Households with hard floors and thin rugs want them kept clean between proper cleanings, without anyone being present. They need a slim round robot that vacuums and wet-mops in one run, gets under low furniture, turns away from stairs and obstacles, and drives back to a small charging dock against the wall.

It works indoors among dust, hair and grit. The user starts it at the robot or by phone, and empties the dirt and refills the water without tools. It must wet the floor only while it is mopping. With the dirt container out, no finger may reach the fan. Hair will collect at any free-running wheel, so the user must be able to clean it.

The dock is fed by a stock adapter: 19 V, 0.6 A, with a 5.5 × 2.1 mm barrel plug.

| Item | Target or limit |
|---|---|
| Volume | 200,000 a year |
| Robot body | at most 330 mm across, 85 mm high |
| Robot mass, without water | at most 3.0 kg |
| Dock | within 150 × 150 × 120 mm |
| Suction | 1,400 Pa |
| Running time per charge | 100 min |
| Recharge | within 8 h |
| Dust held | at least 180 ml |
| Water carried | 230 ml |
| Mopped width | at least 200 mm |
| Door bars | 12 mm |
| Short ramps | 10° |
| Push on furniture before it reacts | at most 5 N |
| Stairs | stops before a drive wheel reaches the edge |

**Design reasoning**

**What the floor asks of the drive**

I design for 2.6 kg dry, so 2.83 kg or 27.8 N with water. On a 10° ramp the weight pulls back with 27.8 × sin 10° = 4.8 N. A wet cloth pressed down with an estimated 6 N drags about 2.4 N more. Two 64 mm wheels therefore need 7.2 / 2 × 0.032 = 0.115 N m each. If caster and cloth carry nothing, each wheel bears 14 N.

**Four zones in a 300 mm disc**

From front to rear lie the battery, the dust bin, the blower with a pump, and the water tank. The bin stands directly over the suction mouth, so the dirt's path is short. The battery pack is 37 mm high and has the main board above it. The body comes out 73 mm high.

A driven brush roller would lift more from carpet. But four 18650 cells hold 14.4 × 2.5 = 36 Wh, and the robot already draws about 20 W. A 5 W roller motor would cut the run to 36 / 25 h = 86 min. I use a plain 90 × 15 mm mouth, 4 mm above the floor, with a soft lip behind it and two side brushes. Carpet pick-up is the price. For the brief's thin rugs it stays open: it is to be measured, and if it falls short, a roller and a larger battery must go in.

**Wheels that stay on the ground**

Fixed wheels lose the floor when the robot lies across a door bar: a 12 mm bar under the mouth lifts it by 8 mm. Each wheel therefore hangs on a trailing arm, 51.3 mm long, which drops 25° or 21.7 mm.

In line with the wheel, motor, rear shaft and gears would take 50 mm beside the bin well, where the leads to blower and pump also pass, and all of it would move up and down with the wheel. On the arm's pivot, ahead of the tyre, the motor only turns. So it lies there, and the gear case outboard of the tyre is the arm.

Three stages of 12:45 give 52.7:1, and 4,400 rpm becomes 83 rpm or 0.28 m/s. The drive is rated at 0.12 N m and peaks at 0.33 N m. At the peak the last teeth carry 0.33 / 0.0135 = 24 N. On a 3.6 mm face of module 0.6 that is about 40 MPa, which acetal stands for short pulls. The wheel's middle lies only 2.6 mm inboard of the sintered bush's, so a wheel load of 14 N puts about 16 N on the bush, or 16 / (4 × 8) = 0.5 MPa.

A long spring pulls the arm's lug with 11.8 N at 24.5 mm, which is 5.6 N at the wheel. It must stay below the wheel's share of the weight, or it lifts the body. With 6 N each on caster and cloth, that share is (25.5 − 12) / 2 = 6.8 N.

**Sweeping, filtering and keeping fingers out**

The side brushes turn at 5,100 / 30.25 = 169 rpm. Their tips sweep a radius of about 70 mm, 37 mm past the rim at the front corners.

Air rises through a chimney in the bin, lifts the thin flap on its top, then passes foam and pleated paper: 80 faces of 8.9 × 22 mm, or 157 cm². I buy the brushless blower complete, with its driver. Five 1.6 mm bars ahead of its inlet leave gaps of (27 − 8) / 6 = 3.2 mm. Three would cost less air flow, but leave (27 − 4.8) / 4 = 5.6 mm, which a small child's finger might pass.

**Water only on command**

Wicks in an open tank would go on wetting the floor at the dock. A water pump would need a wet coupling at a tank that is removed every day. Instead a small diaphragm pump blows air into a closed tank through a duckbill valve, and water leaves through four felt plugs onto the cloth. The separable joint carries only air.

**Edges, furniture and door bars**

Three downward sensors watch the front and both sides. The front one looks 135 mm ahead of the drive axle. There is none at the rear, so the robot may reverse only over ground it has just crossed.

The bumper moves 4 mm on two springs of 0.24 N/mm, preloaded by 3.5 mm: 1.7 N at rest and 3.6 N at the stop. The springs take up only about 0.01 J of the robot's 0.11 J at full speed. Four infrared sensors behind the bumper's dark window must therefore slow it first.

The bumper's lower edge is 15 mm up. Behind it the belly slopes from 17.7 down to 10 mm, caster and mop plate have sloped noses, and the mouth has sloped skids.

**Dock and wiring**

Contacts on the robot's nose would have to ride on the moving bumper. I put two plated pads under the belly instead, 80 mm apart, and a low forked dock reaches beneath them with the caster in its notch. Bronze leaves rise 2.9 mm above the pads' level and press with about 1 N each. Charging at 0.47 A and 16.8 V takes 7.9 W of the adapter's 11.4 W.

Most leads run from sockets on the board's edges, those for the rear through forks beside the bin well. The top shell's leads have slack, so they can be plugged in while it is held up.

**Materials and tooling at 200,000 a year**

At this volume the plastics are injection moulded, with draft on their deep walls. Shell, chassis and gear cases are PC-ABS, for stiffness and knocks. Gears are acetal, the bin is clear polycarbonate, and the tyres are TPE moulded onto their hubs. Contacts and pads are stamped, wheel shafts cold headed, and foam, felt and cloth die-cut. Motors, pump, blower, cells, switches and screws are bought.

**Building it and looking after it**

Wheel modules, caster, bin, tank and bumper are built aside. Caster, mouth, drop sensors, blower and pump go into the chassis, then the wheels under their hoods, the brush drives and the board. The top shell closes with six screws from below. Bumper, battery and brushes follow. Bin and tank need no fixed place in the order, since the user takes them out anyway.

The user lifts the bin out under the lid and slides the tank out at the rear. The caster's roller is prised out to remove hair. The battery comes out through a hatch with two screws.

**Check against the brief**

- Body: met, 300 mm across and 73 mm high. The flexible brush tips reach further.
- Mass: met, 2.6 kg.
- Dock: met, 126 × 132 × 100 mm.
- Return to the dock: two receivers behind the bumper's window follow the dock's infrared beams; to be tested.
- Suction: the blower is rated at 1,400 Pa; leaks and a loaded filter are to be tested. There is no margin, so any loss calls for a stronger blower.
- Running time: 36 Wh / 20 W gives 108 min; to be tested with worn cells.
- Recharge: 2.5 / 0.47 = 5.3 h plus the taper at the end; to be tested against 8 h.
- Dust: about 210 ml to the brim, but only some 100 ml of it lies below the chimney's top. With an open chimney that would miss 180 ml, so a 0.5 mm TPE flap, glued to the chimney's rear wall, shuts it when the fan stops. Whether the flap lifts again under dust, how much stays in when the bin is lifted, what air flow the flap costs, and what suction is left once 180 ml of dust covers the filter's grille, is to be tested.
- Water: with its cover's top at 52 mm, the tank would hold about 225 ml to the brim. Each millimetre of height holds about 5 ml, and the filler's rim, 2 mm below the cover, traps 10 ml of air, so that would miss 230 ml. The cover's top therefore lies at 56 mm, with the shell's ribs and the lid's catch kept short above it: 225 − 10 + 20 = 235 ml, to be checked by filling.
- Wetting only on command: missed. The felt's hold on the water is to be tested, soaked and with the pump off, but the damp cloth cannot lift, so it still wets rugs and the floor at the dock: a lift for it must be worked out.
- Mopped width: the cloth is 222 mm wide, but only its tapes press it down. Between the round edge and the plate's front slope, tapes 25 mm wide would have to end short of 200 mm. The wide tapes are therefore 20 mm wide and 204 mm long; to be tested.
- Door bars: 12 mm passes under the bumper, and caster, skids and mop plate are sloped, but the side brushes' hubs have steep faces below the belly. A bar met at a slant reaches a hub before the caster, so the hubs need sloped undersides. To be tested.
- Ramps: 0.115 N m against 0.12 rated, a thin margin. Pulling uphill also presses the arm down, by 3.6 × 32 / 51.3 = 2.2 N at the wheel, or 7.8 N with the spring. The wheel's share is (27.8 × cos 10° − 12) / 2 = 7.7 N with a full tank, and less as it empties, so the arm leaves its rest. A weaker spring must be chosen. To be tested, with grip.
- Push on furniture: 3.6 N from the springs; the switches add to it, so to be tested. Above √(2 × 0.01 / 2.83) = 0.08 m/s the springs alone cannot keep the bumper off its stop, so wherever the infrared overlooks a leg at full speed, the limit is missed: a lower speed or surer sensing is needed.
- Stairs: ahead, to be tested on dark floors. In reverse, missed: nothing guards it, even off a dock on which the user has set the robot. A drop sensor must go in behind each drive wheel; its room ahead of the mop plate has to be worked out. It sees the edge only once the tank is past it, so whether a full tank tips the robot is to be tested.
- Fan guard: met, with gaps of 3.2 mm, too narrow even for a small child's finger, at some cost in air flow.
- Emptying and filling without tools: met.
- Caster cleaning: met, its roller prises out.
- Dust, hair and grit: felt washers guard the brush shafts, and the tyres have 2.5 mm of room; wear in the wheels' bushes is to be tested.
- Start at the robot or by phone: met at the robot, with two touch keys on top; by phone, through a radio on the main board, to be tested.
- Adapter: met, its plug fits the dock's socket.
- Volume: every process chosen suits 200,000 a year.

**Open points**

The model that follows lacks the rear drop sensors, a lift for the cloth, sloped undersides on the brush hubs and weaker wheel springs. They hold up its release, as all but the springs alter moulds.

design.py (build123d, millimetres) builds the pieces and their assembly, and ends with product, the parts list, where each made piece names the folder of its shop programs. Its other words: bodies: what moves as one, the first standing still; joins: how the copies of a body hold; joints: a tree, each at 0 in the pose drawn; stops: copies that meet at the end of a range; couples: gears, screws, belts and cables; followers: pushed along until they touch; rolls: how it runs on the floor; springs: their two ends; cables: drawn only; order: each copy with the way it comes from, and how far; show: about six seconds of the product at work; along: threaded on before the wire is fixed; beside: lies by the product; limbs: a latch, tab or flap that bends as part of its piece; yearly: how many are made in a year; spec: the ratings, loads, sizes and flows of such a product; drives: what moves each axis; tools: tool points with their payload. Part 1 of 4:

FILE: design.py
"""Slim round vacuum and mop robot with its charging dock. x to its right, y forward, z up."""
import functools
import math

from build123d import *


SIDES = (1, -1)  # right, left
ADD, CUT, KEEP = Mode.ADD, Mode.SUBTRACT, Mode.INTERSECT
DRAFT = 0.6
LEAN = math.tan(math.radians(DRAFT))
WALL = 3
RIB = 1.8
PLAY = 0.25  # between mouldings that move
GRIP = 0.08  # of a peg or pin pressed into a moulding
BACKLASH = 0.07  # off each gear's teeth

# Thread-forming screws: diameter, pilot, clearance hole, boss
BIG, BIG_PILOT, BIG_CLEAR, BIG_BOSS = 2.9, 2.3, 3.2, 6.4
SMALL, SMALL_PILOT, SMALL_CLEAR, SMALL_BOSS = 2.2, 1.75, 2.5, 5

# Body
R = 150
HEIGHT = 73
BELLY, FLOOR = 10, 13.6  # the chassis floor's two faces
SKIRT = 15  # lower edge of shell and bumper
RIM_Z = 70.5
DECK = 69  # under the lid
DECK_UNDER = DECK - WALL
DECK_R = 131  # front half
LEDGE_R, LEDGE_Z = 139.3, 64.3  # the step on which the bumper slides
SHELL_END, BUMPER_END = 4, 10
FLANGE_R, FLANGE_UNDER, FLANGE = 143, 17.7, 20.2  # raised front rim of the chassis
POST_TOP = 52
SHELL_POSTS = [(26, 121), (86, -2), (120, -62)]  # right half

# Lid, front panel, keys
DISC_R, DISC_FLAT, DISC_UNDER = 139, 118, 69.4
SEAM, SEAM_GAP = 65, 1
HINGE_Y, HINGE_Z, HINGE_STUB = 81, 67.3, 4.6
NECK_X, NECK_W, NECK_T, EYE_R = 98, 9.4, 9.6, 2.35  # gooseneck hinge arms
NECK_WEB, NECK_GROOVE, NECK_RIB = 3.4, 2.2, 1.4
NECK_FOOT, NECK_FLAT = 304, 2.4  # where an arm's bow ends, in degrees
SLOT_Y, LID_OPEN = 49, 100
CATCH_Y, CATCH_W, CATCH_T, CATCH_Z = -126, 6, 1.3, 60  # its tongue ends above the tank
PANEL_SCREWS = [(87, 73.2), (37, 115.5)]  # right half
PANEL_SEAT = 63.2
KEY_Y, KEY_PITCH, KEY_L, KEY_W = 103, 18, 36, 17
KEY_BOARD_Z, KEY_SCREW_X, KEY_SPRING_D = 62.4, 12, 8

# Bumper
STROKE = 4
BUMPER_WALL = 2.8
WINDOW_Y, WINDOW_Z, WINDOW_T = 38, (29, 60), 1.9  # the dark band: where it ends, lower and upper edge
LUG_R, LUG_ANGLES, LUG_Z = 143, (8, 47), 19.5  # retainer screws, from straight ahead
PEG_AT, PEG_D = (75, 115), 4.6  # guide pegs of the retainer
SPRING_X, SPRING_Z, SPRING_Y = 40, 23, (122, 140.5)
BUMP_ANGLE, BUMP_R = 54, 138.5  # the switches face outward, so that a blow ahead or on the flank works them
FLANK_R = 144.9  # the wheel bays' corners, which stop a blow on the flank once its switch has tripped

# Sensors
EYE_BOARD = (22, 8, 1.2)
EYE_OFFSET, EYE_PITCH, EYE_SCREW = 2.5, 7, -8  # the optics' middle and spacing, and the screw hole, along the board
DROP_EYES = [(-2.5, 125.5, 0), (111.5, 65, 0), (-111.5, 65, 180)]  # board's middle and turn
LENS = (5.2, 6.8, 2.8)  # a cup of its own over each lamp and each eye
RING_R, RING_Z, RING_ANGLES = 134, 46, (-57, -28.5, 28.5, 57)  # obstacle sensors behind the window
RECEIVER_R, RECEIVER_H, RECEIVER_X = 126, 12, 4  # a left and a right receiver, either side of a wall
APRON_Y, APRON_Z = 61, 31  # the wall that carries them: where it ends, and its lower edge

# Dustbin and its well, under the lid
BIN_Y = -8
WELL = (130, 72, 13)
COVER = (128, 70, 12)
BIN_INSET, BIN_WALL = 1.7, 2.4
BIN_Z, BIN_RIM, COVER_UNDER, COVER_TOP = 24, 66, 67.25, 68.9
GRIP_W, GRIP_DEEP = 36, 7  # finger groove in the bin's front
BIN_HINGE = (-69.5, 65)
BIN_OPEN = 110
POCKETS = [(-13.5, 13.5, 20, 41, 59), (-20, 20, -58, -36, 62.5), (-77, -58, -25.5, 9.5, 57), (58, 72, -23, 7, 54)]  # x, x, y, y, floor
INLET_Y, INLET, CHIMNEY_Z = 5, (48, 11), 50
FILTER_W, FILTER_Z, FILTER_DEEP, FOAM_T = 84, (27, 54), 20.5, 5
BIN_REAR, BIN_FRONT = (BIN_Y + s * (COVER[1] / 2 - BIN_INSET) for s in (-1, 1))
MOUTH, MOUTH_SCREW_X, MOUTH_TOP = (90, 15), 53, 20.9
BEAD_W, BEAD_H = 1, 0.9  # round the bin's inlet: it alone presses the foam seal
REAR_LEDGE = (19, 3)

# Blower, pump
FAN_Z, PLATE_Y, PLATE_W, PLATE_TOP = 40, -43.9, 99, 60.2
NECK_END, BLOWER_Y = -59.5, -61.7
BLOWER_FOOT = (21, -85, 30)  # x, y, top of its posts
MOUNT_GAP, FOOT_T, MOUNT_SPIGOT = 1.7, 2.5, 5.8  # a spigot through rubber and foot takes the screw's force
EXHAUST = (-66, -38, -78, -53)
PUMP_X, PUMP_Z, PUMP_Y = 45, 42, -84  # the face of its head
POWER_SWITCH = (-84, -53, 14)

# Tank
TANK_X, TANK_TOP, TANK_RIM, TANK_Z = 111, 56, 53.6, 3.5
TANK_WALL = 2.6
TANK_FRONT = [(80, -93), (62, -106.5)]
BAY_Y = -105  # rear face of the bay wall's middle
MOP_Y, MOP_R = -72, 139.5
MOP_RAMP, MOP_NOSE = 11, 1  # the mop plate's front edge turns up to the belly, and rides over thresholds: its run, and its tip's thickness
TONGUE_X, TONGUE_Y, TONGUE_RAMP = (84, 100), -68, (7, 1.6)
REST_W, REST_Y, REST_RAMP = 60, -99.5, (3, 1.6)  # a middle tongue rests on the bay's wall, and keeps a full tank up in its latch
DIRECTOR = 0.45  # height of the ridge that melts when the cover is welded on
LATCH_W, LATCH_Y, LATCH_SILL, LATCH_TRAVEL = 32, -145.3, 31, 3
LATCH_SPRING = (-140, 24, 41)  # y, seat, shelf
WICKS, WICK_D, WICK_L, WICK_SEAT = [(x, -118) for x in (-60, -22, 22, 60)], 7, 6, 8.5
CLOTH_T, CLOTH_PRESSED = 3, 2  # free, and under the tapes
FILL_AT, FILL_D, FILL_SEAT = (-48, -123), 12, 53.6

# Wheel modules
WHEEL_D, WHEEL_W, TRACK = 64, 15, 220
TYRE_GAP, ARCH_WALL, CROWN = 2.5, 1.8, 24  # room for grit round the tread; the arch's crown is open, and the deck closes it
AXLE_Y, AXLE_Z = -10, WHEEL_D / 2
MODULE, PINION, WHEEL_TEETH, SHIFT = 0.6, 12, 45, 0.3
MESH = MODULE * (PINION + WHEEL_TEETH) / 2
ARM = 3 * MESH
PIVOT_Y = AXLE_Y + ARM
DROP = 25
CASE_X = TRACK / 2 + WHEEL_W / 2 + 0.8
CASE_WALL, CASE_RIM, CASE_HALF = 1.6, 12.6, 17
GEAR_Z = (1.9, 5.3, 8.7)  # the three wheels' inner faces
CASE_SCREWS = [(1.5 * MESH, 14.6), (1.5 * MESH, -14.6), (2.5 * MESH, 14.6), (2.5 * MESH, -14.6)]
SLEEVE_D, STUB_D = 28.4, 6
LUG_AT, LUG_END, SPRING_OUT = (-3, 24.5), 10.6, 7.2  # spring peg on the arm, its end, and the spring's distance from the case's face
ANCHOR_Y, ANCHOR_D, ANCHOR_TOP = -38, 4.4, 59.7
ROOF_UNDER, ROOF = 49.8, 51.8
HOOD_SCREWS = [(93, -34), (69.5, 46), (141.3, -4)]
DROP_SWITCH = (115, 24.7)
ENCODER_SOCKET = 11  # from the motor's axis

# Side brush drives
BRUSH_AT, BRUSH_TURN = (85, 80), 155  # the motor lies this way from the brush shaft
FINE_MODULE, FINE_PINION, FINE_TEETH, FINE_SHIFT = 0.5, 10, 55, 0.4
FINE_BACKLASH = (0, 0.1)  # pinion, wheel: the pinions keep their full teeth, and so a land at the tip
FINE_MESH = FINE_MODULE * (FINE_PINION + FINE_TEETH) / 2
BOX_R, BOX_RIM, BOX_WALL = 16.6, 8.4, 1.6
BOX_EARS = [(8, 20.5), (8, -20.5), (52.5, 0)]
SQUARE, HUB_TOP, HUB_CLICK = 5, 15.7, 8
TUFT_L, ARM_R, ARM_SLOPE, ARM_Z, ARM_PHASE = 60, 17.5, 17, 7.9, -13

# Caster, battery, boards
CASTER_Y, TRAIL, ROLLER_D, ROLLER_W = 101, 5, 14, 12
CASTER_ROOF, SOCKET_TOP, STEM_D = 23, 36, 4
BAY = (-35.3, 35.3, 36.2, 73.8)  # battery
BAY_ROOF = 50
PLUG_X, PLUG_Y, PLUG_TOP, PLUG = 19.5, 80.6, 43, (11, 7.6, 24)  # the battery's plug hangs in a niche of the bay
SLACK_X = 28.4  # beside it lies a loop of lead, by which it is drawn out through the hatch
HATCH_SCREW, HATCH_SEAT = (46, 66), 14.4
BOARD = (100, 66, 1.6)
BOARD_AT = (0, 79, 55)
BOARD_SCREWS = [(45.5, 50.5), (23, 106)]  # right half
# The main board's sockets, along its edges
SIDE_SOCKETS = {"wheel": 63.5, "side": 77, "brush": 86.5}  # y, on both side edges
FRONT_SOCKETS = {"ring 1": 16, "ring 2": 8, "receiver": 0, "ring 3": -8, "ring 4": -16, "front eye": -32, "pads": -42}  # x
REAR_SOCKETS = {"battery": 35, "pump": 24.5, "fan": -24, "power": -36}  # x
KEY_SOCKET = (0, 55)
PAD_AT, PAD, PAD_T = (40, 98), (15, 18), 0.5
COMB_X, COMB_Y, COMB_Z = 71, (13, -21), (40, 51)  # forks that hold the leads along the bin well

# Dock, about the middle of its rear edge
DOCK_AT, DOCK_TURN = (-12, 552), 5
DOCK_W, DOCK_L, DOCK_H = 126, 132, 100
DOCK_Z, DOCK_TOP, DOCK_SKIN = 1, 9, 1.8
NOTCH_W, NOTCH_Y = 42, -76
TOWER_W, TOWER_L, TOWER_DRAFT, TOWER_WALL = 113, 42, 1.2, 2.4
COVE_R, TOWER_EDGE = 8, 3
PANE_W, PANE_Z = 93, (17.1, 95.5)
CONTACT_Y, CONTACT_W, CONTACT_L, CONTACT_TOP = -98, 7, 20, 12.4
CONTACT_T, CONTACT_Z, CONTACT_ROOT = 0.8, 6.1, -30
CONTACT_PEG, CONTACT_EYE = CONTACT_ROOT + 4.2, CONTACT_ROOT + 8
DOCK_LAMP = (22, -21)
DOCK_RIB_X, DOCK_RIB, DOCK_NOTCH = 11, 2.2, 4  # ribs that the board's notches straddle
DOCK_POST, DOCK_POST_TOP = (24, -11), 76
DOCK_BOARD, DOCK_BOARD_Y, DOCK_BOARD_Z = (102, 82, 1.6), -22.4, 10
DOCK_LEAD = (-32, 19)  # x and z of the socket for the contacts' lead
SOLE_SCREWS, SOLE_SEAT = [(0, -34), (33.5, -12), (-33.5, -12)], 4.8
BEAM_Z, BEAM_X, BAFFLE_X = 58, 6.2, 4  # the infrared lamps, and the walls that part their beams
DOCK_FEET = [(42, -121), (-42, -121), (48, -45), (-48, -45), (0, -12)]


# ---------------------------------------------------------------- sketches and features that many pieces use

def oblong(x0, x1, y0, y1, r=0):
    with BuildSketch() as sketch:
        with Locations(((x0 + x1) / 2, (y0 + y1) / 2)):
            if r:
                RectangleRounded(abs(x1 - x0), abs(y1 - y0), r)
            else:
                Rectangle(abs(x1 - x0), abs(y1 - y0))
    return sketch.sketch


def centred(w, h, r=0, x=0, y=0):
    return oblong(x - w / 2, x + w / 2, y - h / 2, y + h / 2, r)


def discs(d, *places):
    with BuildSketch() as sketch:
        with Locations(*(places or [(0, 0)])):
            Circle(d / 2)
    return sketch.sketch


def figure(*corners):
    """A closed outline through (x, y) or (x, y, corner radius)."""
    points = [c[:2] for c in corners]
    if sum(a[0] * b[1] - a[1] * b[0] for a, b in zip(points, points[1:] + points[:1])) < 0:
        points.reverse()
    with BuildSketch() as sketch:
        Polygon(*points, align=None)
        for radius in sorted({c[2] for c in corners if len(c) > 2}):
            spots = [Vector(c[:2]) for c in corners if c[2:] == (radius,)]
            fillet([v for v in sketch.vertices() if any((Vector(v) - s).length < 1e-4 for s in spots)], radius)
    return sketch.sketch


def both(half):
    """The right half's places or corners, then their mirror images in reverse."""
    return [*half, *[(-p[0], *p[1:]) for p in reversed(half)]]


def polar(r, angle):
    return r * math.cos(math.radians(angle)), r * math.sin(math.radians(angle))


def drawn(outline, start, end, mode=ADD, draft=DRAFT, along="z", pair=False):
    """Extrudes an outline, true at start, to end, its walls leaning in by the draft.
    Along x it is drawn in (y, z), along y in (x, z). pair adds its mirror image on the left."""
    plane, way = {"x": (Plane.YZ, 1), "y": (Plane.XZ, -1), "z": (Plane.XY, 1)}[along]
    solids = []
    for face in outline.faces():
        rise = Vector(0, 0, abs(end - start))
        solid = Solid.extrude_taper(face, rise, draft) if draft else Solid.extrude(face, rise)
        if (end - start) * way < 0:
            solid = solid.mirror(Plane.XY)
        solids.append(solid.moved(plane.offset(way * start).location))
    add(solids + [s.mirror(Plane.YZ) for s in solids if pair], mode=mode)


def straight(outline, start, end, mode=ADD, along="z", pair=False):
    """The same without draft: plates, pin holes, and bought parts."""
    drawn(outline, start, end, mode, 0, along, pair)


def pilots(d, places, start, end):
    """Deep holes for thread-forming screws, which have their size a little way in."""
    drawn(discs(d + 0.08, *places), start, end, CUT)


def lead_in(d, places, z, way, size=0.4):
    """Chamfers the mouths of holes that run on from z, up or down."""
    drawn(discs(d + 2 * size, *places), z, z + way * size, CUT, draft=45)


def turned(section, mode=ADD):
    """Revolves a section, drawn in (r, z), about z."""
    add(Solid.revolve(section.face().moved(Plane.XZ.location), 360, Axis.Z), mode=mode)


def teeth(module, count, shift, backlash=BACKLASH):
    """Involute teeth of 20 degrees, the first on +x."""
    pitch, angle = module * count / 2, math.radians(20)
    base, tip, root = pitch * math.cos(angle), pitch + module * (1 + shift), pitch - module * (1.25 - shift)
    involute = lambda a: math.tan(a) - a
    half = lambda r: math.degrees((math.pi / 2 + 2 * shift * math.tan(angle) - backlash / module) / count + involute(angle) - involute(math.acos(min(1, base / r))))
    radii = (root, (max(root, base) + tip) / 2, tip)
    with BuildSketch() as sketch:
        with BuildLine():
            for k in range(count):
                at, step = k * 360 / count, 360 / count
                rising, falling = ([polar(r, at + side * half(r)) for r in radii] for side in (-1, 1))
                ThreePointArc(*rising)
                Line(rising[-1], falling[-1])
                ThreePointArc(*falling[::-1])
                Line(falling[0], polar(root, at + step - half(root)))
        make_face()
    return sketch.sketch


def mirrored(part, plane):
    with BuildPart() as other:
        mirror(part, about=plane)
    return other.part


def coil(outer, wire, length):  # a spring's outline, without its turns and hooks
    with BuildPart() as spring:
        turned(oblong(outer / 2 - wire, outer / 2, 0, length))
    return spring.part


def flat_ring(outer, inner, thickness):
    with BuildPart() as ring:
        straight(outer, 0, thickness)
        straight(inner, 0, thickness, CUT)
    return ring.part


# ---------------------------------------------------------------- top shell, lid, front panel

def radius_at(z):
    """The side wall's outer radius: it leans in from the skirt."""
    return R - LEAN * (z - SKIRT)


def ahead_of_shell():
    """All that lies ahead of the side wall's two ends."""
    with BuildPart() as room:
        drawn(oblong(-200, 200, SHELL_END - LEAN * 60, 220), SKIRT + 60, -30)
    return room.part


def tank_opening():
    with BuildPart() as room:
        drawn(oblong(-TANK_X - 0.8, TANK_X + 0.8, -200, -80), SKIRT - 1, TANK_TOP + 0.4)
    return room.part


def well_outline(grow=0):
    return centred(WELL[0] + 2 * grow, WELL[1] + 2 * grow, WELL[2] + grow, y=BIN_Y)


SLOT_X = NECK_X - NECK_W / 2 - 0.4


def hinge_slot():
    return oblong(SLOT_X, SLOT_X + NECK_W + 0.8, SLOT_Y, HINGE_Y + 7.5)


def ring_places(angles):
    return [Rot(0, 0, a) for a in angles]


def make_top_shell():
    inner = R - WALL - 0.1
    with BuildPart() as front:
        turned(figure((0, DECK), (DECK_R, DECK, 0.6), (DECK_R + 0.1, LEDGE_Z), (LEDGE_R, LEDGE_Z), (LEDGE_R, LEDGE_Z - WALL), (DECK_R - WALL + 0.2, LEDGE_Z - WALL), (DECK_R - WALL, DECK_UNDER), (0, DECK_UNDER)))
        straight(oblong(-R, R, -R, SHELL_END - 2), 0, HEIGHT, CUT)
    with BuildPart() as apron:  # sensor wall behind the bumper
        turned(figure((LEDGE_R - WALL, LEDGE_Z - 1), (LEDGE_R, LEDGE_Z - 1), (LEDGE_R - 0.35, APRON_Z), (LEDGE_R - WALL + 0.35, APRON_Z)))
        drawn(oblong(-R, R, -R, APRON_Y), APRON_Z - 1, HEIGHT, CUT)
        with Locations(*ring_places((*RING_ANGLES, 0))):
            drawn(oblong(-EYE_BOARD[0] / 2 - 0.5, EYE_BOARD[0] / 2 + 0.5, RING_R, R), APRON_Z - 1, RING_Z + RECEIVER_H, CUT)
        drawn(oblong(SLOT_X, SLOT_X + 15, HINGE_Y + 1, R), APRON_Z - 1, RING_Z + RECEIVER_H, CUT, pair=True)  # room for the lid's arms
    with BuildPart() as shell:
        turned(figure((0, DECK), (DISC_R + 1.6, DECK), (DISC_R + 2, RIM_Z), (146, RIM_Z, 2), (radius_at(65), 65, 6), (R, SKIRT), (inner, SKIRT), (inner - 0.55, 64.2, 3), (144.4, DECK_UNDER + 1.4), (143.4, DECK_UNDER + 1.4), (142.4, DECK_UNDER), (0, DECK_UNDER)))
        drawn(oblong(DECK_R - 1, LEDGE_R - 0.5, SHELL_END - 2.5, SHELL_END + 2), DECK_UNDER + 1, LEDGE_Z - 1, pair=True)
        add(ahead_of_shell(), mode=CUT)
        add([front.part, apron.part])
        add(tank_opening(), mode=CUT)
        # Bin well with finger recesses and pockets for the bin's hinge and catch
        drawn(well_outline(2), DECK_UNDER + 1, POST_TOP)
        drawn(oblong(-55, 55, -50, -30), POST_TOP - 1, PLATE_TOP + 0.3, CUT)
        for x0, x1, y0, y1, floor in POCKETS:
            drawn(oblong(x0 - 2, x1 + 2, y0 - 2, y1 + 2, 4), DECK_UNDER + 1, floor - 2)
        drawn(well_outline(), DECK, POST_TOP - 1, CUT)
        for x0, x1, y0, y1, floor in POCKETS:
            drawn(oblong(x0, x1, y0, y1, 2), DECK, floor, CUT, draft=2)
        deck = shell.faces().filter_by(Plane.XY).filter_by_position(Axis.Z, DECK - 0.1, DECK + 0.1).sort_by(SortBy.AREA)[-1]
        fillet(deck.inner_wires()[0].edges(), 0.8)
        drawn(centred(WHEEL_W + 3, CROWN, 2, TRACK / 2, AXLE_Y), DECK_UNDER, AXLE_Z + WHEEL_D / 2 + TYRE_GAP, CUT, draft=30, pair=True)  # room over the tyres
        # Hinge slots, and saddles for the lid's stubs
        slot = SLOT_X
        drawn(oblong(slot - 8, slot + 1, HINGE_Y - 4.2, HINGE_Y + 4.2, 1), DECK_UNDER + 1, HINGE_Z - 4.2, pair=True)
        drawn(hinge_slot(), DECK, 55, CUT, pair=True)
        seat = HINGE_STUB / 2 + 0.15
        straight(figure((HINGE_Y - seat - 0.05, DECK + 1), (HINGE_Y - seat, HINGE_Z - seat, seat - 0.05), (HINGE_Y + seat, HINGE_Z - seat, seat - 0.05), (HINGE_Y + seat + 0.05, DECK + 1)), slot - 6, slot + 2, CUT, "x", pair=True)
        # Socket for the lid's catch
        drawn(centred(CATCH_W + 6, 7.8, 1, y=CATCH_Y + 0.9), DECK_UNDER + 1, CATCH_Z)
        drawn(centred(CATCH_W + 2.4, 4, y=CATCH_Y + 1), DECK, CATCH_Z - 1, CUT)
        # Screw bosses and wells
        drawn(discs(BIG_BOSS + 0.3, *both(SHELL_POSTS)), DECK_UNDER + 1, POST_TOP)
        pilots(BIG_PILOT, both(SHELL_POSTS), POST_TOP, DECK_UNDER)
        drawn(discs(9.2, *both(PANEL_SCREWS)), DECK_UNDER + 1, PANEL_SEAT - 1.6)
        drawn(discs(SMALL_BOSS + 0.7, *both(PANEL_SCREWS)), DECK, PANEL_SEAT, CUT)
        straight(discs(SMALL_CLEAR, *both(PANEL_SCREWS)), PANEL_SEAT - 2, PANEL_SEAT + 1, CUT)
        straight(discs(SMALL_BOSS, (KEY_SCREW_X, KEY_Y)), KEY_BOARD_Z + 1, DECK_UNDER + 1, pair=True)
        straight(discs(SMALL_PILOT, (KEY_SCREW_X, KEY_Y)), KEY_BOARD_Z, DECK, CUT, pair=True)
        straight(centred(13.4, 31.4, 6, y=KEY_Y), DECK_UNDER - 1, DECK, CUT)
        # Slots for the sensor boards behind the bumper
        half, thick = EYE_BOARD[0] / 2, EYE_BOARD[2]
        for angles, r, root, high in ((RING_ANGLES, RING_R, LEDGE_Z - 1, EYE_BOARD[1]), ((0,), RECEIVER_R, DECK_UNDER + 1, RECEIVER_H)):
            with Locations(*ring_places(angles)):
                drawn(oblong(half - 1.2, half + 1.8, r - 1.6, r + thick + 2.6), root, RING_Z, pair=True)
                drawn(oblong(-half - 0.2, half + 0.2, r - 0.15, r + thick + 0.15), RING_Z, RING_Z + high, CUT)
        drawn(oblong(-0.8, 0.8, DECK_R - WALL + 0.5, LEDGE_R - 0.8), LEDGE_Z - 1, RING_Z)  # the wall between the two receivers
        with Locations(*ring_places(RING_ANGLES)):  # a wall between each sensor's lamp and its eye
            drawn(oblong(EYE_OFFSET - 0.8, EYE_OFFSET + 0.8, RING_R + thick + 0.1, LEDGE_R - 0.8), LEDGE_Z - 1, RING_Z)
        # Ribs: over the tank and its tongues, on pump and nozzle, behind the blower plate, and across the deck
        for x, y in ((16, -96), (34, -96), (68, -96), (sum(TONGUE_X) / 2, TONGUE_Y)):
            drawn(oblong(x - RIB / 2, x + RIB / 2, -math.sqrt((R - WALL) ** 2 - (x + RIB / 2) ** 2), y), DECK_UNDER + 1.6, TANK_TOP + 0.4, pair=True)
        drawn(oblong(PUMP_X - RIB / 2, PUMP_X + RIB / 2, PUMP_Y + 1, PUMP_Y + 12), DECK_UNDER + 1, PUMP_Z + 9.5)
        drawn(oblong(PUMP_X - 1, PUMP_X + 1, BAY_Y + 2.6, BAY_Y + 4.6), DECK_UNDER + 1, PUMP_Z + 4.6)
        drawn(oblong(44.5, 47, PLATE_Y - WALL - 4, PLATE_Y - WALL + 0.04), DECK_UNDER + 1, PLATE_TOP - 4, pair=True)
        for x0, x1, y, deep in ((-110.2, 110.2, -96, 9), (32, 132, -54, 6), (-132, -32, -54, 6), (-88, 88, 56, 2)):
            drawn(oblong(x0, x1, y - RIB / 2, y + RIB / 2), DECK_UNDER + 1.6, DECK_UNDER - deep)
    return shell.part


def top_disc():
    """Lid and front panel together: flat, rolling off at the edge."""
    with BuildSketch() as section:
        with BuildLine():
            Line((0, HEIGHT), (DISC_FLAT, HEIGHT))
            crown = TangentArc((DISC_FLAT, HEIGHT), (DISC_R - 1, 71.2), tangent=(1, 0))
            TangentArc(crown @ 1, (DISC_R, 70.2), tangent=crown % 1)
            Polyline((DISC_R, 70.2), (DISC_R, DISC_UNDER), (DISC_R - 3, DISC_UNDER))
            TangentArc((DISC_FLAT, HEIGHT - WALL), (DISC_R - 3, DISC_UNDER), tangent=(1, 0))
            Polyline((DISC_FLAT, HEIGHT - WALL), (0, HEIGHT - WALL), (0, HEIGHT))
        make_face()
    return section.sketch


def throat_outline():
    """The room inside a gooseneck, through which the front panel's edge passes."""
    reach = HINGE_Y - SEAM
    leg = LID_OPEN + 180
    side = Vector(polar(EYE_R, leg - 90))
    with BuildSketch() as throat:
        with BuildLine():
            low = side + Vector(polar(math.sqrt(reach ** 2 - EYE_R ** 2), leg))
            ThreePointArc((-reach, 0), polar(reach, 225), low)
            Polyline(low, side + Vector(polar(-2, leg)), (-reach, side.Y + polar(-2, leg)[1]), (-reach, 0))
        make_face()
    return throat.sketch.moved(Pos(HINGE_Y, HINGE_Z))


def neck_web():
    """What the groove leaves of a gooseneck, about the hinge: a web along the bow, and the walls of the leg."""
    r, foot = HINGE_Y - SEAM + NECK_WEB, Vector(polar(HINGE_Y - SEAM + NECK_T, NECK_FOOT))
    rear = math.degrees(math.asin(EYE_R / r))
    with BuildSketch() as web:
        with BuildLine():
            ThreePointArc(polar(r, 181), polar(r, 230), polar(r, 271 + rear))
            Polyline(polar(r, 271 + rear), (EYE_R + 0.1, -4.6), (foot.X - 2.4, foot.Y + 1.8), (foot.X - 2.2, -r - 9), (r, -r - 9), (r, 5), (0.1 - r, 5), polar(r, 181))
        make_face()
    return web.sketch


def nail_room():
    with BuildPart() as room:
        with Locations((0, -DISC_R - 2)):
            turned(figure((0, 71.2), (6.5, 71.2), (10, DECK), (0, DECK)))
    return room.part


def make_lid():
    outer = HINGE_Y - SEAM + NECK_T
    with BuildSketch() as neck:
        with BuildLine():
            foot = polar(outer, NECK_FOOT)
            heel = polar(outer, 209)
            ThreePointArc((EYE_R, 0), (0, EYE_R), (-EYE_R, 0))
            Polyline((-EYE_R, 0), (SEAM - HINGE_Y, 0), (SEAM - HINGE_Y, 4), (SLOT_Y + 0.5 - HINGE_Y, 4), heel)
            ThreePointArc(heel, polar(outer, 240), foot)
            Polyline(foot, (foot[0], foot[1] + NECK_FLAT), (EYE_R, 0))
        make_face()
    with BuildPart() as necks:
        straight(neck.sketch.moved(Pos(HINGE_Y, HINGE_Z)), NECK_X - NECK_W, NECK_X + NECK_W, along="x", pair=True)
        drawn(centred(NECK_W, 80, x=NECK_X, y=SEAM), HEIGHT, 40, KEEP, pair=True)
        drawn(throat_outline(), NECK_X + NECK_W / 2 + 0.5, NECK_X - NECK_W / 2 - 0.5, CUT, along="x", pair=True)
        with BuildPart(mode=CUT):  # two grooves in each arm's back
            for s in SIDES:
                drawn(centred(NECK_GROOVE, 80, x=NECK_X + s * (NECK_GROOVE + NECK_RIB) / 2, y=SEAM), HINGE_Z - outer - 0.2, DECK + 0.2, pair=True)
            straight(neck_web().moved(Pos(HINGE_Y, HINGE_Z)), -R, R, CUT, "x")
    with BuildPart() as lip:  # the nail lip: the flat top runs on to the rear edge
        with Locations((0, -DISC_R - 2)):
            turned(figure((0, HEIGHT - 0.1), (8, HEIGHT - 0.1, 3), (15, HEIGHT - WALL), (0, HEIGHT - WALL)))
        straight(discs(2 * DISC_R - 0.4), 0, HEIGHT, KEEP)
    with BuildPart() as lid:
        turned(top_disc())
        add(lip.part)
        add(nail_room(), mode=CUT)
        straight(oblong(-R, R, SEAM, R), 0, HEIGHT, CUT)
        # Thicker round the arms' roots; two ribs hold the bin down on its seal
        drawn(figure((60, SEAM - 0.5), (60, 20, 6), (120, 20, 6), (120, 40), (108, SEAM - 0.5)), HEIGHT - 1.5, DECK + 0.2, draft=2, pair=True)
        straight(centred(RIB, 40, x=40, y=BIN_Y), COVER_TOP + 0.15, HEIGHT - 1.5, pair=True)
        add(necks.part)
        straight(discs(HINGE_STUB, (HINGE_Y, HINGE_Z)), NECK_X - NECK_W / 2 - 6, NECK_X, along="x", pair=True)
        # Detent tongue
        drawn(centred(CATCH_W, CATCH_T + 0.2, y=CATCH_Y), HEIGHT - 1.5, CATCH_Z - 3)
        straight(centred(CATCH_W + 1, CATCH_T + 2, y=CATCH_Y), DISC_UNDER - 0.1, HEIGHT - 1.5)
        face = CATCH_Y - CATCH_T / 2
        straight(figure((face + 0.3, CATCH_Z + 0.4), (face - 0.9, CATCH_Z - 0.8), (face - 0.9, CATCH_Z - 1.1), (face + 0.3, CATCH_Z - 2.9)), -2.4, 2.4, along="x")
    return lid.part


def key_outline(grow=0):
    with BuildSketch() as oval:
        SlotOverall(KEY_L + 2 * grow, KEY_W + 2 * grow, rotation=90)
    return oval.sketch


def make_front_panel():
    edge = SEAM + SEAM_GAP
    with BuildPart() as panel:
        turned(top_disc())
        straight(figure((-R, 60), (edge, 60), (edge, HEIGHT - 0.7), (edge + 1.7, HEIGHT + 1), (-R, HEIGHT + 1)), -R, R, CUT, "x")
        straight(key_outline(0.2).moved(Pos(0, KEY_Y)), DECK, HEIGHT, CUT)
        # Bosses, keepers over the lid's stubs, the lid's stops, and a foot on the deck that stiffens them
        drawn(discs(SMALL_BOSS + 0.2, *both(PANEL_SCREWS)), HEIGHT - 1.5, PANEL_SEAT)
        straight(centred(5, 3, x=NECK_X - NECK_W / 2 - 3.5, y=HINGE_Y), HINGE_Z + HINGE_STUB / 2 + 0.15, HEIGHT - 1.5, pair=True)
        straight(oblong(SLOT_X - 1, SLOT_X + NECK_W + 0.4, edge + 0.3, edge + 4), HINGE_Z + EYE_R + 0.08, HEIGHT - 1.5, pair=True)
        straight(oblong(-SLOT_X + 0.3, SLOT_X - 0.3, edge + 0.3, edge + 3.2), DECK, HEIGHT - 1.5)
        straight(oblong(66, SLOT_X - 0.3, edge + 0.3, HINGE_Y - HINGE_STUB / 2 - 0.3), DECK, HEIGHT - 1.5, pair=True)
        straight(discs(SMALL_PILOT, *both(PANEL_SCREWS)), PANEL_SEAT, DECK, CUT)
    return panel.part


KEYS = [(0, -KEY_PITCH / 2), (0, KEY_PITCH / 2)]


def make_key_pad():
    under = HEIGHT - WALL
    with BuildPart() as pad:
        straight(key_outline(2), DECK, under)
        straight(key_outline(), under, HEIGHT)
        chamfer(pad.edges().group_by(Axis.Z)[-1], 0.4)
        straight(key_outline(-1.6), DECK, under, CUT)
        drawn(discs(KEY_SPRING_D - 1.2, *KEYS), under + 1, DECK - 2)  # tubes that centre the springs and lead the lamps' light
        drawn(discs(KEY_SPRING_D - 3.6, *KEYS), DECK - 2, under, CUT)
        with Locations(*KEYS):  # two shallow touch dishes
            turned(figure((0, HEIGHT - 0.4), (4, HEIGHT - 0.4), (5.5, HEIGHT), (0, HEIGHT)), CUT)
    return pad.part


# ---------------------------------------------------------------- bumper

def window_band(grow, back):
    """The window's room in the bumper's wall, from back under the outer face, its edges flared for the mould."""
    (z0, z1), flare = WINDOW_Z, 0.045
    z0, z1 = z0 - grow, z1 + grow
    with BuildPart() as band:
        turned(figure((radius_at(z0) - back, z0 + flare * back), (R + 2, z0 - flare * 2), (R + 2, z1 + flare * 2), (radius_at(z1) - back, z1 - flare * back)))
        straight(oblong(-200, 200, -200, WINDOW_Y - grow), 0, HEIGHT, CUT)
    return band.part


LUGS = [polar(LUG_R, 90 - a) for a in LUG_ANGLES]


def make_bumper():
    inner, flange = R - BUMPER_WALL, DECK_R + STROKE + 1
    with BuildPart() as inside:  # pegs and bosses on the inner face
        for x, y in LUGS:
            drawn(centred(4.6, 7.4, 0, x, LUG_Z + 3.62), y + 9, y - 3, along="y", pair=True)
        drawn(discs(5.4, (SPRING_X, SPRING_Z)), SPRING_Y[1] + 5, SPRING_Y[1], along="y", pair=True)
        drawn(discs(3.4, (SPRING_X, SPRING_Z)), SPRING_Y[1], SPRING_Y[1] - 6, draft=2, along="y", pair=True)
        straight(discs(2 * inner + 1), 0, HEIGHT, KEEP)
    with BuildPart() as bumper:
        turned(figure((R, SKIRT + 0.8), (radius_at(65), 65, 6), (146.2, RIM_Z + 0.1, 1.5), (143.8, RIM_Z - 0.3, 0.6), (143.2, LEDGE_Z + 3.2), (flange, LEDGE_Z + 2.6), (flange, LEDGE_Z + 0.8), (143.4, LEDGE_Z + 0.1),
                      (inner - 0.5, LEDGE_Z - 1.5, 1), (inner, SKIRT + 0.04), (R - 1, SKIRT)))
        straight(oblong(-200, 200, -200, BUMPER_END), 0, HEIGHT, CUT)
        add(window_band(0.2, WINDOW_T), mode=CUT)
        with BuildPart(mode=CUT):  # openings behind the window, between mullions
            add(window_band(-2, 6))
            for x in (36, 96):
                straight(centred(6, 300, x=x), 0, HEIGHT, CUT, pair=True)
        add(inside.part)
        straight(discs(SMALL_PILOT, *both(LUGS)), LUG_Z - 1, LUG_Z + 8, CUT)
    return bumper.part


def make_bumper_window():
    with BuildPart() as window:
        add(window_band(0, WINDOW_T - 0.05))
        turned(figure((0, SKIRT), (R, SKIRT), (radius_at(HEIGHT), HEIGHT), (0, HEIGHT)), KEEP)
    return window.part


def make_bumper_retainer():
    top, outer = FLANGE_UNDER - PLAY, R - BUMPER_WALL - 0.2
    with BuildPart() as retainer:
        turned(figure((134.5, SKIRT), (outer - 0.6, SKIRT), (outer, SKIRT + 0.6), (outer, top), (134.5, top)))
        straight(figure((0, 0), polar(300, 35), polar(300, 145)), 0, HEIGHT, KEEP)
        drawn(discs(7.4, *both(LUGS)), top - 1, LUG_Z)
        drawn(discs(PEG_D, *both([PEG_AT])), top - 1, FLANGE + 1)
        straight(discs(4.8, *both(LUGS)), SKIRT, LUG_Z - 2, CUT)
        straight(discs(SMALL_CLEAR, *both(LUGS)), SKIRT, LUG_Z, CUT)
    return retainer.part


# ---------------------------------------------------------------- water tank

def tank_outline(inset=0, radius=R):
    (x0, y0), (x1, y1) = TANK_FRONT
    slant = inset * math.tan(math.atan2(y0 - y1, x0 - x1) / 2)
    with BuildSketch() as outline:
        add(figure(*both([(x1 + slant, y1 - inset, 8), (x0 + slant, y0 - inset, 8), (TANK_X - inset, y0 - inset), (TANK_X - inset, -200)])))
        Circle(radius - inset, mode=KEEP)
    return outline.sketch


AIR_Y = TANK_FRONT[1][1]  # the wall through which the pump's air enters


def tank_water(bottom, top):
    with BuildPart() as water:
        drawn(tank_outline(TANK_WALL, radius_at(top)), top, bottom)
        turned(figure((MOP_R - 3.4, TANK_Z + 1), (R - 1, SKIRT + 1.6), (R + 5, SKIRT + 1.6), (R + 5, TANK_Z + 1)), CUT)
    return water.part


LATCH_ROOM = (LATCH_W / 2 + 6, LATCH_Y + 11.4)  # its walls' outer x and y, at the floor


def water_line(grow):
    """The edge of the water's room at the rim."""
    x, y = (size - LEAN * (TANK_RIM - TANK_Z) - grow for size in LATCH_ROOM)
    with BuildSketch() as outline:
        add(tank_outline(TANK_WALL - grow, radius_at(TANK_RIM)))
        add(oblong(-x, x, -200, y, 1.5 - grow / 2), mode=CUT)
    return outline.sketch


def make_tank():
    floor, half = TANK_Z + 2, LATCH_W / 2
    water = tank_water(floor, TANK_RIM)
    with BuildPart() as fittings:  # a dry room for the latch, with its guides and spring seat
        drawn(oblong(-LATCH_ROOM[0], LATCH_ROOM[0], -R - 5, LATCH_ROOM[1], 2), TANK_Z, TANK_RIM)
        drawn(oblong(-half - 3.6, half + 3.6, -R - 9, LATCH_Y + 8.6), TANK_RIM, TANK_Z, CUT)
        drawn(oblong(2.8, 5, LATCH_Y + 1.7, LATCH_Y + 10), TANK_Z, LATCH_SPRING[2] + 3, pair=True)
        drawn(oblong(-1, 1, LATCH_Y + 2.2, LATCH_Y + 10), TANK_Z, LATCH_SPRING[1])
        turned(figure((0, floor - 1), (MOP_R - 2, floor - 1), (R - 1.4, SKIRT + 1), (R - 1.8, TANK_RIM + 1), (0, TANK_RIM + 1)), KEEP)
    with BuildPart() as plate:  # mop plate under the chassis
        tip, top = MOP_Y + MOP_RAMP, BELLY - PLAY
        straight(figure((-120, TANK_Z), (MOP_Y, TANK_Z), (tip, top - MOP_NOSE), (tip, top, 0.6), (tip - 3, top), (MOP_Y - 0.5, floor), (-120, floor)), -TANK_X, TANK_X, along="x")
        straight(oblong(-TANK_X + 2, TANK_X - 2, -120, tip, 6), 0, HEIGHT, KEEP)
        straight(discs(2 * MOP_R - 3.2), 0, HEIGHT, KEEP)
        drawn(oblong(EXHAUST[0] - 2, EXHAUST[1] + 2, MOP_Y, 0, 2), BELLY, 0, CUT)  # the ramp leaves the exhaust free
    with BuildPart() as tank:
        drawn(tank_outline(-0.1, R + 0.02), TANK_Z, TANK_RIM)
        add(plate.part)
        for x, y in ((20, AIR_Y), (52, AIR_Y), (94, TANK_FRONT[0][1])):  # runners
            drawn(oblong(x - RIB / 2, x + RIB / 2, y - 1, MOP_Y - 4), floor - 1, BELLY - PLAY, pair=True)
        turned(figure((MOP_R - 1.5, TANK_Z), (R + 1, SKIRT + 1), (R + 5, SKIRT + 1), (R + 5, TANK_Z)), CUT)
        add(water, mode=CUT)
        add(fittings.part)
        drawn(oblong(-half, half, -R - 5, LATCH_Y + 0.5), TANK_RIM, LATCH_SILL, CUT)
        # Sockets for the cotton plugs, which are changed from below; slots let the water in at the floor
        drawn(discs(WICK_D + 3.6, *WICKS), floor - 1, WICK_SEAT + 1.6)
        drawn(discs(WICK_D, *WICKS), TANK_Z, WICK_SEAT, CUT)
        with Locations(*WICKS):
            drawn(centred(WICK_D + 5, 2), WICK_SEAT + 1.6, floor, CUT)
        straight(discs(7, (PUMP_X, PUMP_Z)), AIR_Y + 1, AIR_Y - 4, CUT, "y")
    return tank.part


def make_tank_cover():
    with BuildPart() as lip:  # locates it for welding, and traps the flash
        drawn(water_line(-0.15), TANK_RIM, TANK_RIM - 1.6, draft=3)
        straight(water_line(-1.55), TANK_RIM - 2, TANK_RIM, CUT)
    with BuildPart() as director:  # runs round the water only, clear of the latch; drawn as moulded, in the rim that it melts into
        drawn(water_line(1.4), TANK_RIM, TANK_RIM - DIRECTOR, draft=38)
        drawn(water_line(0.95), TANK_RIM - DIRECTOR, TANK_RIM, CUT, draft=38)
    with BuildPart() as cover:
        straight(tank_outline(0.38, R), TANK_RIM, TANK_TOP)
        straight(oblong(*TONGUE_X, TANK_FRONT[0][1] - 5, TONGUE_Y, 3), TANK_RIM, TANK_TOP, pair=True)
        straight(figure((TONGUE_Y - TONGUE_RAMP[0], TANK_RIM), (TONGUE_Y, TANK_RIM + TONGUE_RAMP[1]), (TONGUE_Y, TANK_RIM)), -TANK_X, TANK_X, CUT, "x")  # lead-in over the bay's wall
        with BuildPart():  # the middle tongue, with its lead-in
            straight(oblong(-REST_W / 2, REST_W / 2, AIR_Y - 5, REST_Y, 3), TANK_RIM, TANK_TOP)
            straight(figure((REST_Y - REST_RAMP[0], TANK_RIM), (REST_Y, TANK_RIM + REST_RAMP[1]), (REST_Y, TANK_RIM)), -REST_W, REST_W, CUT, "x")
        straight(oblong(-6.3, 6.3, LATCH_Y - 1.2, LATCH_Y + 4.2), TANK_RIM, TANK_TOP, CUT)
        x, y = FILL_AT  # the plug's recess runs on past its tab, for a fingernail
        drawn(centred(FILL_D + 22, FILL_D + 11, 11, x + 5.5, y), TANK_RIM + 1, FILL_SEAT - 2)
        straight(centred(FILL_D + 18, FILL_D + 7, 9, x + 5.5, y), FILL_SEAT, TANK_TOP, CUT)
        straight(discs(FILL_D, FILL_AT), FILL_SEAT - 3, TANK_TOP, CUT)
        add([lip.part, director.part])
    return cover.part


def make_tank_latch():  # of acetal, to which the cover's weld does not take
    half, top, back = LATCH_W / 2, TANK_RIM - 0.05, LATCH_Y + 1.7
    with BuildPart() as latch:
        straight(oblong(-half - 2.7, half + 2.7, LATCH_SILL - 3, top, 1), LATCH_Y, back, along="y")
        with BuildPart():  # the tooth, whose lead-in starts below the cover's top
            straight(figure((LATCH_Y - 0.9, top - 2), (LATCH_Y - 0.9, TANK_TOP + 2.6), (LATCH_Y, TANK_TOP + 2.6), (LATCH_Y + 3.9, TANK_TOP - 0.2), (LATCH_Y + 3.9, top - 2)), -7, 7, along="x")
            drawn(oblong(-6, 6, top - 3, HEIGHT), LATCH_Y - 0.9, LATCH_Y + 4, KEEP, along="y")
        drawn(oblong(-4.6, 4.6, top - 0.7, TANK_TOP - 1), LATCH_Y + 4, LATCH_Y + 1, CUT, along="y")
        with BuildPart():  # two finger ribs, flush with the tank's wall
            for z in (LATCH_SILL + LATCH_TRAVEL, LATCH_SILL + LATCH_TRAVEL + 6.5):
                drawn(oblong(-half + 0.6, half - 0.6, z, z + 1.8), LATCH_Y + 0.2, -R, along="y")
            straight(discs(2 * R - 1), 0, HEIGHT, KEEP)
        drawn(oblong(-2.6, 2.6, LATCH_SPRING[2] - 0.05, LATCH_SPRING[2] + 2), back - 1, LATCH_Y + 8, along="y")  # spring shelf
    return latch.part


def make_fill_plug():
    r = FILL_D / 2
    with BuildPart() as plug:
        turned(figure((0, 2), (r + 3, 2, 0.6), (r + 3, 0), (r + 0.3, 0), (r + 0.3, -2.1), (r + 0.8, -2.6), (r - 0.6, -5), (r - 2, -5), (r - 2, 0), (0, 0)))
        straight(oblong(r, r + 9, -4, 4, 2), 0, 1.4)  # pull tab
    return plug.part


def make_cotton_plug():
    with BuildPart() as plug:
        straight(discs(WICK_D + 0.4), 0, WICK_L)
    return plug.part


def cloth_outline():
    with BuildSketch() as outline:
        Circle(MOP_R)
        add(oblong(-TANK_X, TANK_X, -R, MOP_Y), mode=KEEP)
        fillet(outline.vertices(), 5)
    return outline.sketch


def make_mop_cloth():  # drawn at its free thickness, into the tapes that press its pile on the floor
    with BuildPart() as cloth:
        straight(cloth_outline(), 0, CLOTH_T)
    return cloth.part


def make_fastening_tape(length, width):  # hook or loop
    with BuildPart() as tape:
        straight(centred(length, width, 2), 0, (TANK_Z - CLOTH_PRESSED) / 2)
    return tape.part


# ---------------------------------------------------------------- chassis and what is fixed to it

BOX_TOP = FLANGE + BOX_RIM + BOX_WALL
BOX_SCREWS = [(BRUSH_AT[0] + polar(u, BRUSH_TURN)[0] + polar(v, BRUSH_TURN + 90)[0], BRUSH_AT[1] + polar(u, BRUSH_TURN)[1] + polar(v, BRUSH_TURN + 90)[1]) for u, v in BOX_EARS]
EYE_PLACES = [Location((x, y, 0), (0, 0, turn)) for x, y, turn in DROP_EYES]
OPTICS = [EYE_OFFSET - EYE_PITCH / 2, EYE_OFFSET + EYE_PITCH / 2]  # lamp and eye, along their board
BUMP_SEATS = [Rot(0, 0, -s * BUMP_ANGLE) * Pos(0, BUMP_R) for s in SIDES]
UPSTAND_END, UPSTAND_TOP = -52, 48  # inside the shell's skirt
FLOOR_RIB = 2.4
EXHAUST_AT = (sum(EXHAUST[:2]) / 2, sum(EXHAUST[2:]) / 2)
FOOT_TOP = BLOWER_FOOT[2] + MOUNT_GAP + FOOT_T
SWITCH_HOLES = 6.5  # between the two holes of a 13 x 6 microswitch
BAY_X = TRACK / 2 - WHEEL_W / 2 - 1.8  # inner face of the wheel bay's inboard wall
STUB_X = CASE_X + CASE_RIM + CASE_WALL + 0.3  # and of its outboard wall at the pivot


def wheel_bay(grow=0):
    """Plan of the right wheel bay: tyre, gear arm and screw heads."""
    rear, front, g = AXLE_Y - WHEEL_D / 2 - TYRE_GAP, PIVOT_Y + SLEEVE_D / 2 + 1.6, grow
    with BuildSketch() as plan:
        add(figure((BAY_X - g, rear - g, 1 + g), (STUB_X + 2.2 + g, rear - g, 4 + g), (STUB_X + 2.2 + g, 30 + g / 2), (STUB_X + g, 34 + g / 2, 2.2), (STUB_X + g, PIVOT_Y + 10.8 + g, 1 + g),
                   (CASE_X + 5 + g / 2, PIVOT_Y + 10.8 + g, 2.2), (CASE_X + 2.4 + g / 2, front + g), (BAY_X - g, front + g, 1 + g)))
        Circle(FLANK_R, mode=KEEP)
    return plan.sketch


def motor_bay(grow=0):
    half = SLEEVE_D / 2 + 1.6 + grow
    return oblong(76 - grow, BAY_X - 2.2 + 2 * grow, PIVOT_Y - half, PIVOT_Y + half, 1 + grow)


def saddles():
    straight(discs(SLEEVE_D + 2 * PLAY, (PIVOT_Y, AXLE_Z)), BAY_X - 4, BAY_X + 1, CUT, "x", pair=True)
    straight(discs(STUB_D + PLAY, (PIVOT_Y, AXLE_Z)), STUB_X - 1, STUB_X + 4, CUT, "x", pair=True)


def belly(front):
    """The underside's section from the middle outward."""
    if front:
        return [(0, BELLY), (120, BELLY, 6), (130, FLANGE_UNDER), (FLANGE_R, FLANGE_UNDER)]
    return [(0, BELLY), (141, BELLY, 10), (R - 0.6, BELLY + 3.2)]


def bay_edge(offset):
    """The tank bay's front edge, right half, from the middle outward."""
    (x0, y0), (x1, _) = TANK_FRONT
    return [(x1 - 0.4 * offset - 1, BAY_Y + offset), (x0 - 0.4 * offset - 1.5, y0 + 0.8 + offset), (TANK_X + 1.2, y0 + 0.8 + offset)]


def battery_bay(grow=0):
    return oblong(BAY[0] - grow, BAY[1] + grow, BAY[2] - grow, BAY[3] + grow, 2 + grow)


def plug_pocket(grow=0):
    """The niche for the battery's plug and its slack, open to the bay."""
    w, t = (size / 2 + 0.4 + grow for size in PLUG[:2])
    return oblong(PLUG_X - w, SLACK_X + 2.8 + grow, BAY[3] - 8, PLUG_Y + t, 1 + grow)


def switch_pegs(z):
    """Two pegs on which a microswitch is pressed."""
    with BuildPart() as pegs:
        straight(discs(2 + GRIP, (-SWITCH_HOLES / 2, 0), (SWITCH_HOLES / 2, 0)), z - 1, z + SWITCH_T)
        chamfer(pegs.edges().group_by(Axis.Z)[-1], 0.3)
    return pegs.part


def hatch_outline(grow=0):
    with BuildSketch() as outline:
        add(battery_bay(3 + grow))
        add(plug_pocket(2.4 + grow))
        add(centred(2 * HATCH_SCREW[0] + 9 + 2 * grow, 9 + 2 * grow, 4.4 + grow, y=HATCH_SCREW[1]))
    return outline.sketch


def spring_windows(top):
    drawn(centred(4.2, 4, x=SPRING_X, y=SPRING_Y[0] + 2), BELLY, top, CUT, pair=True)
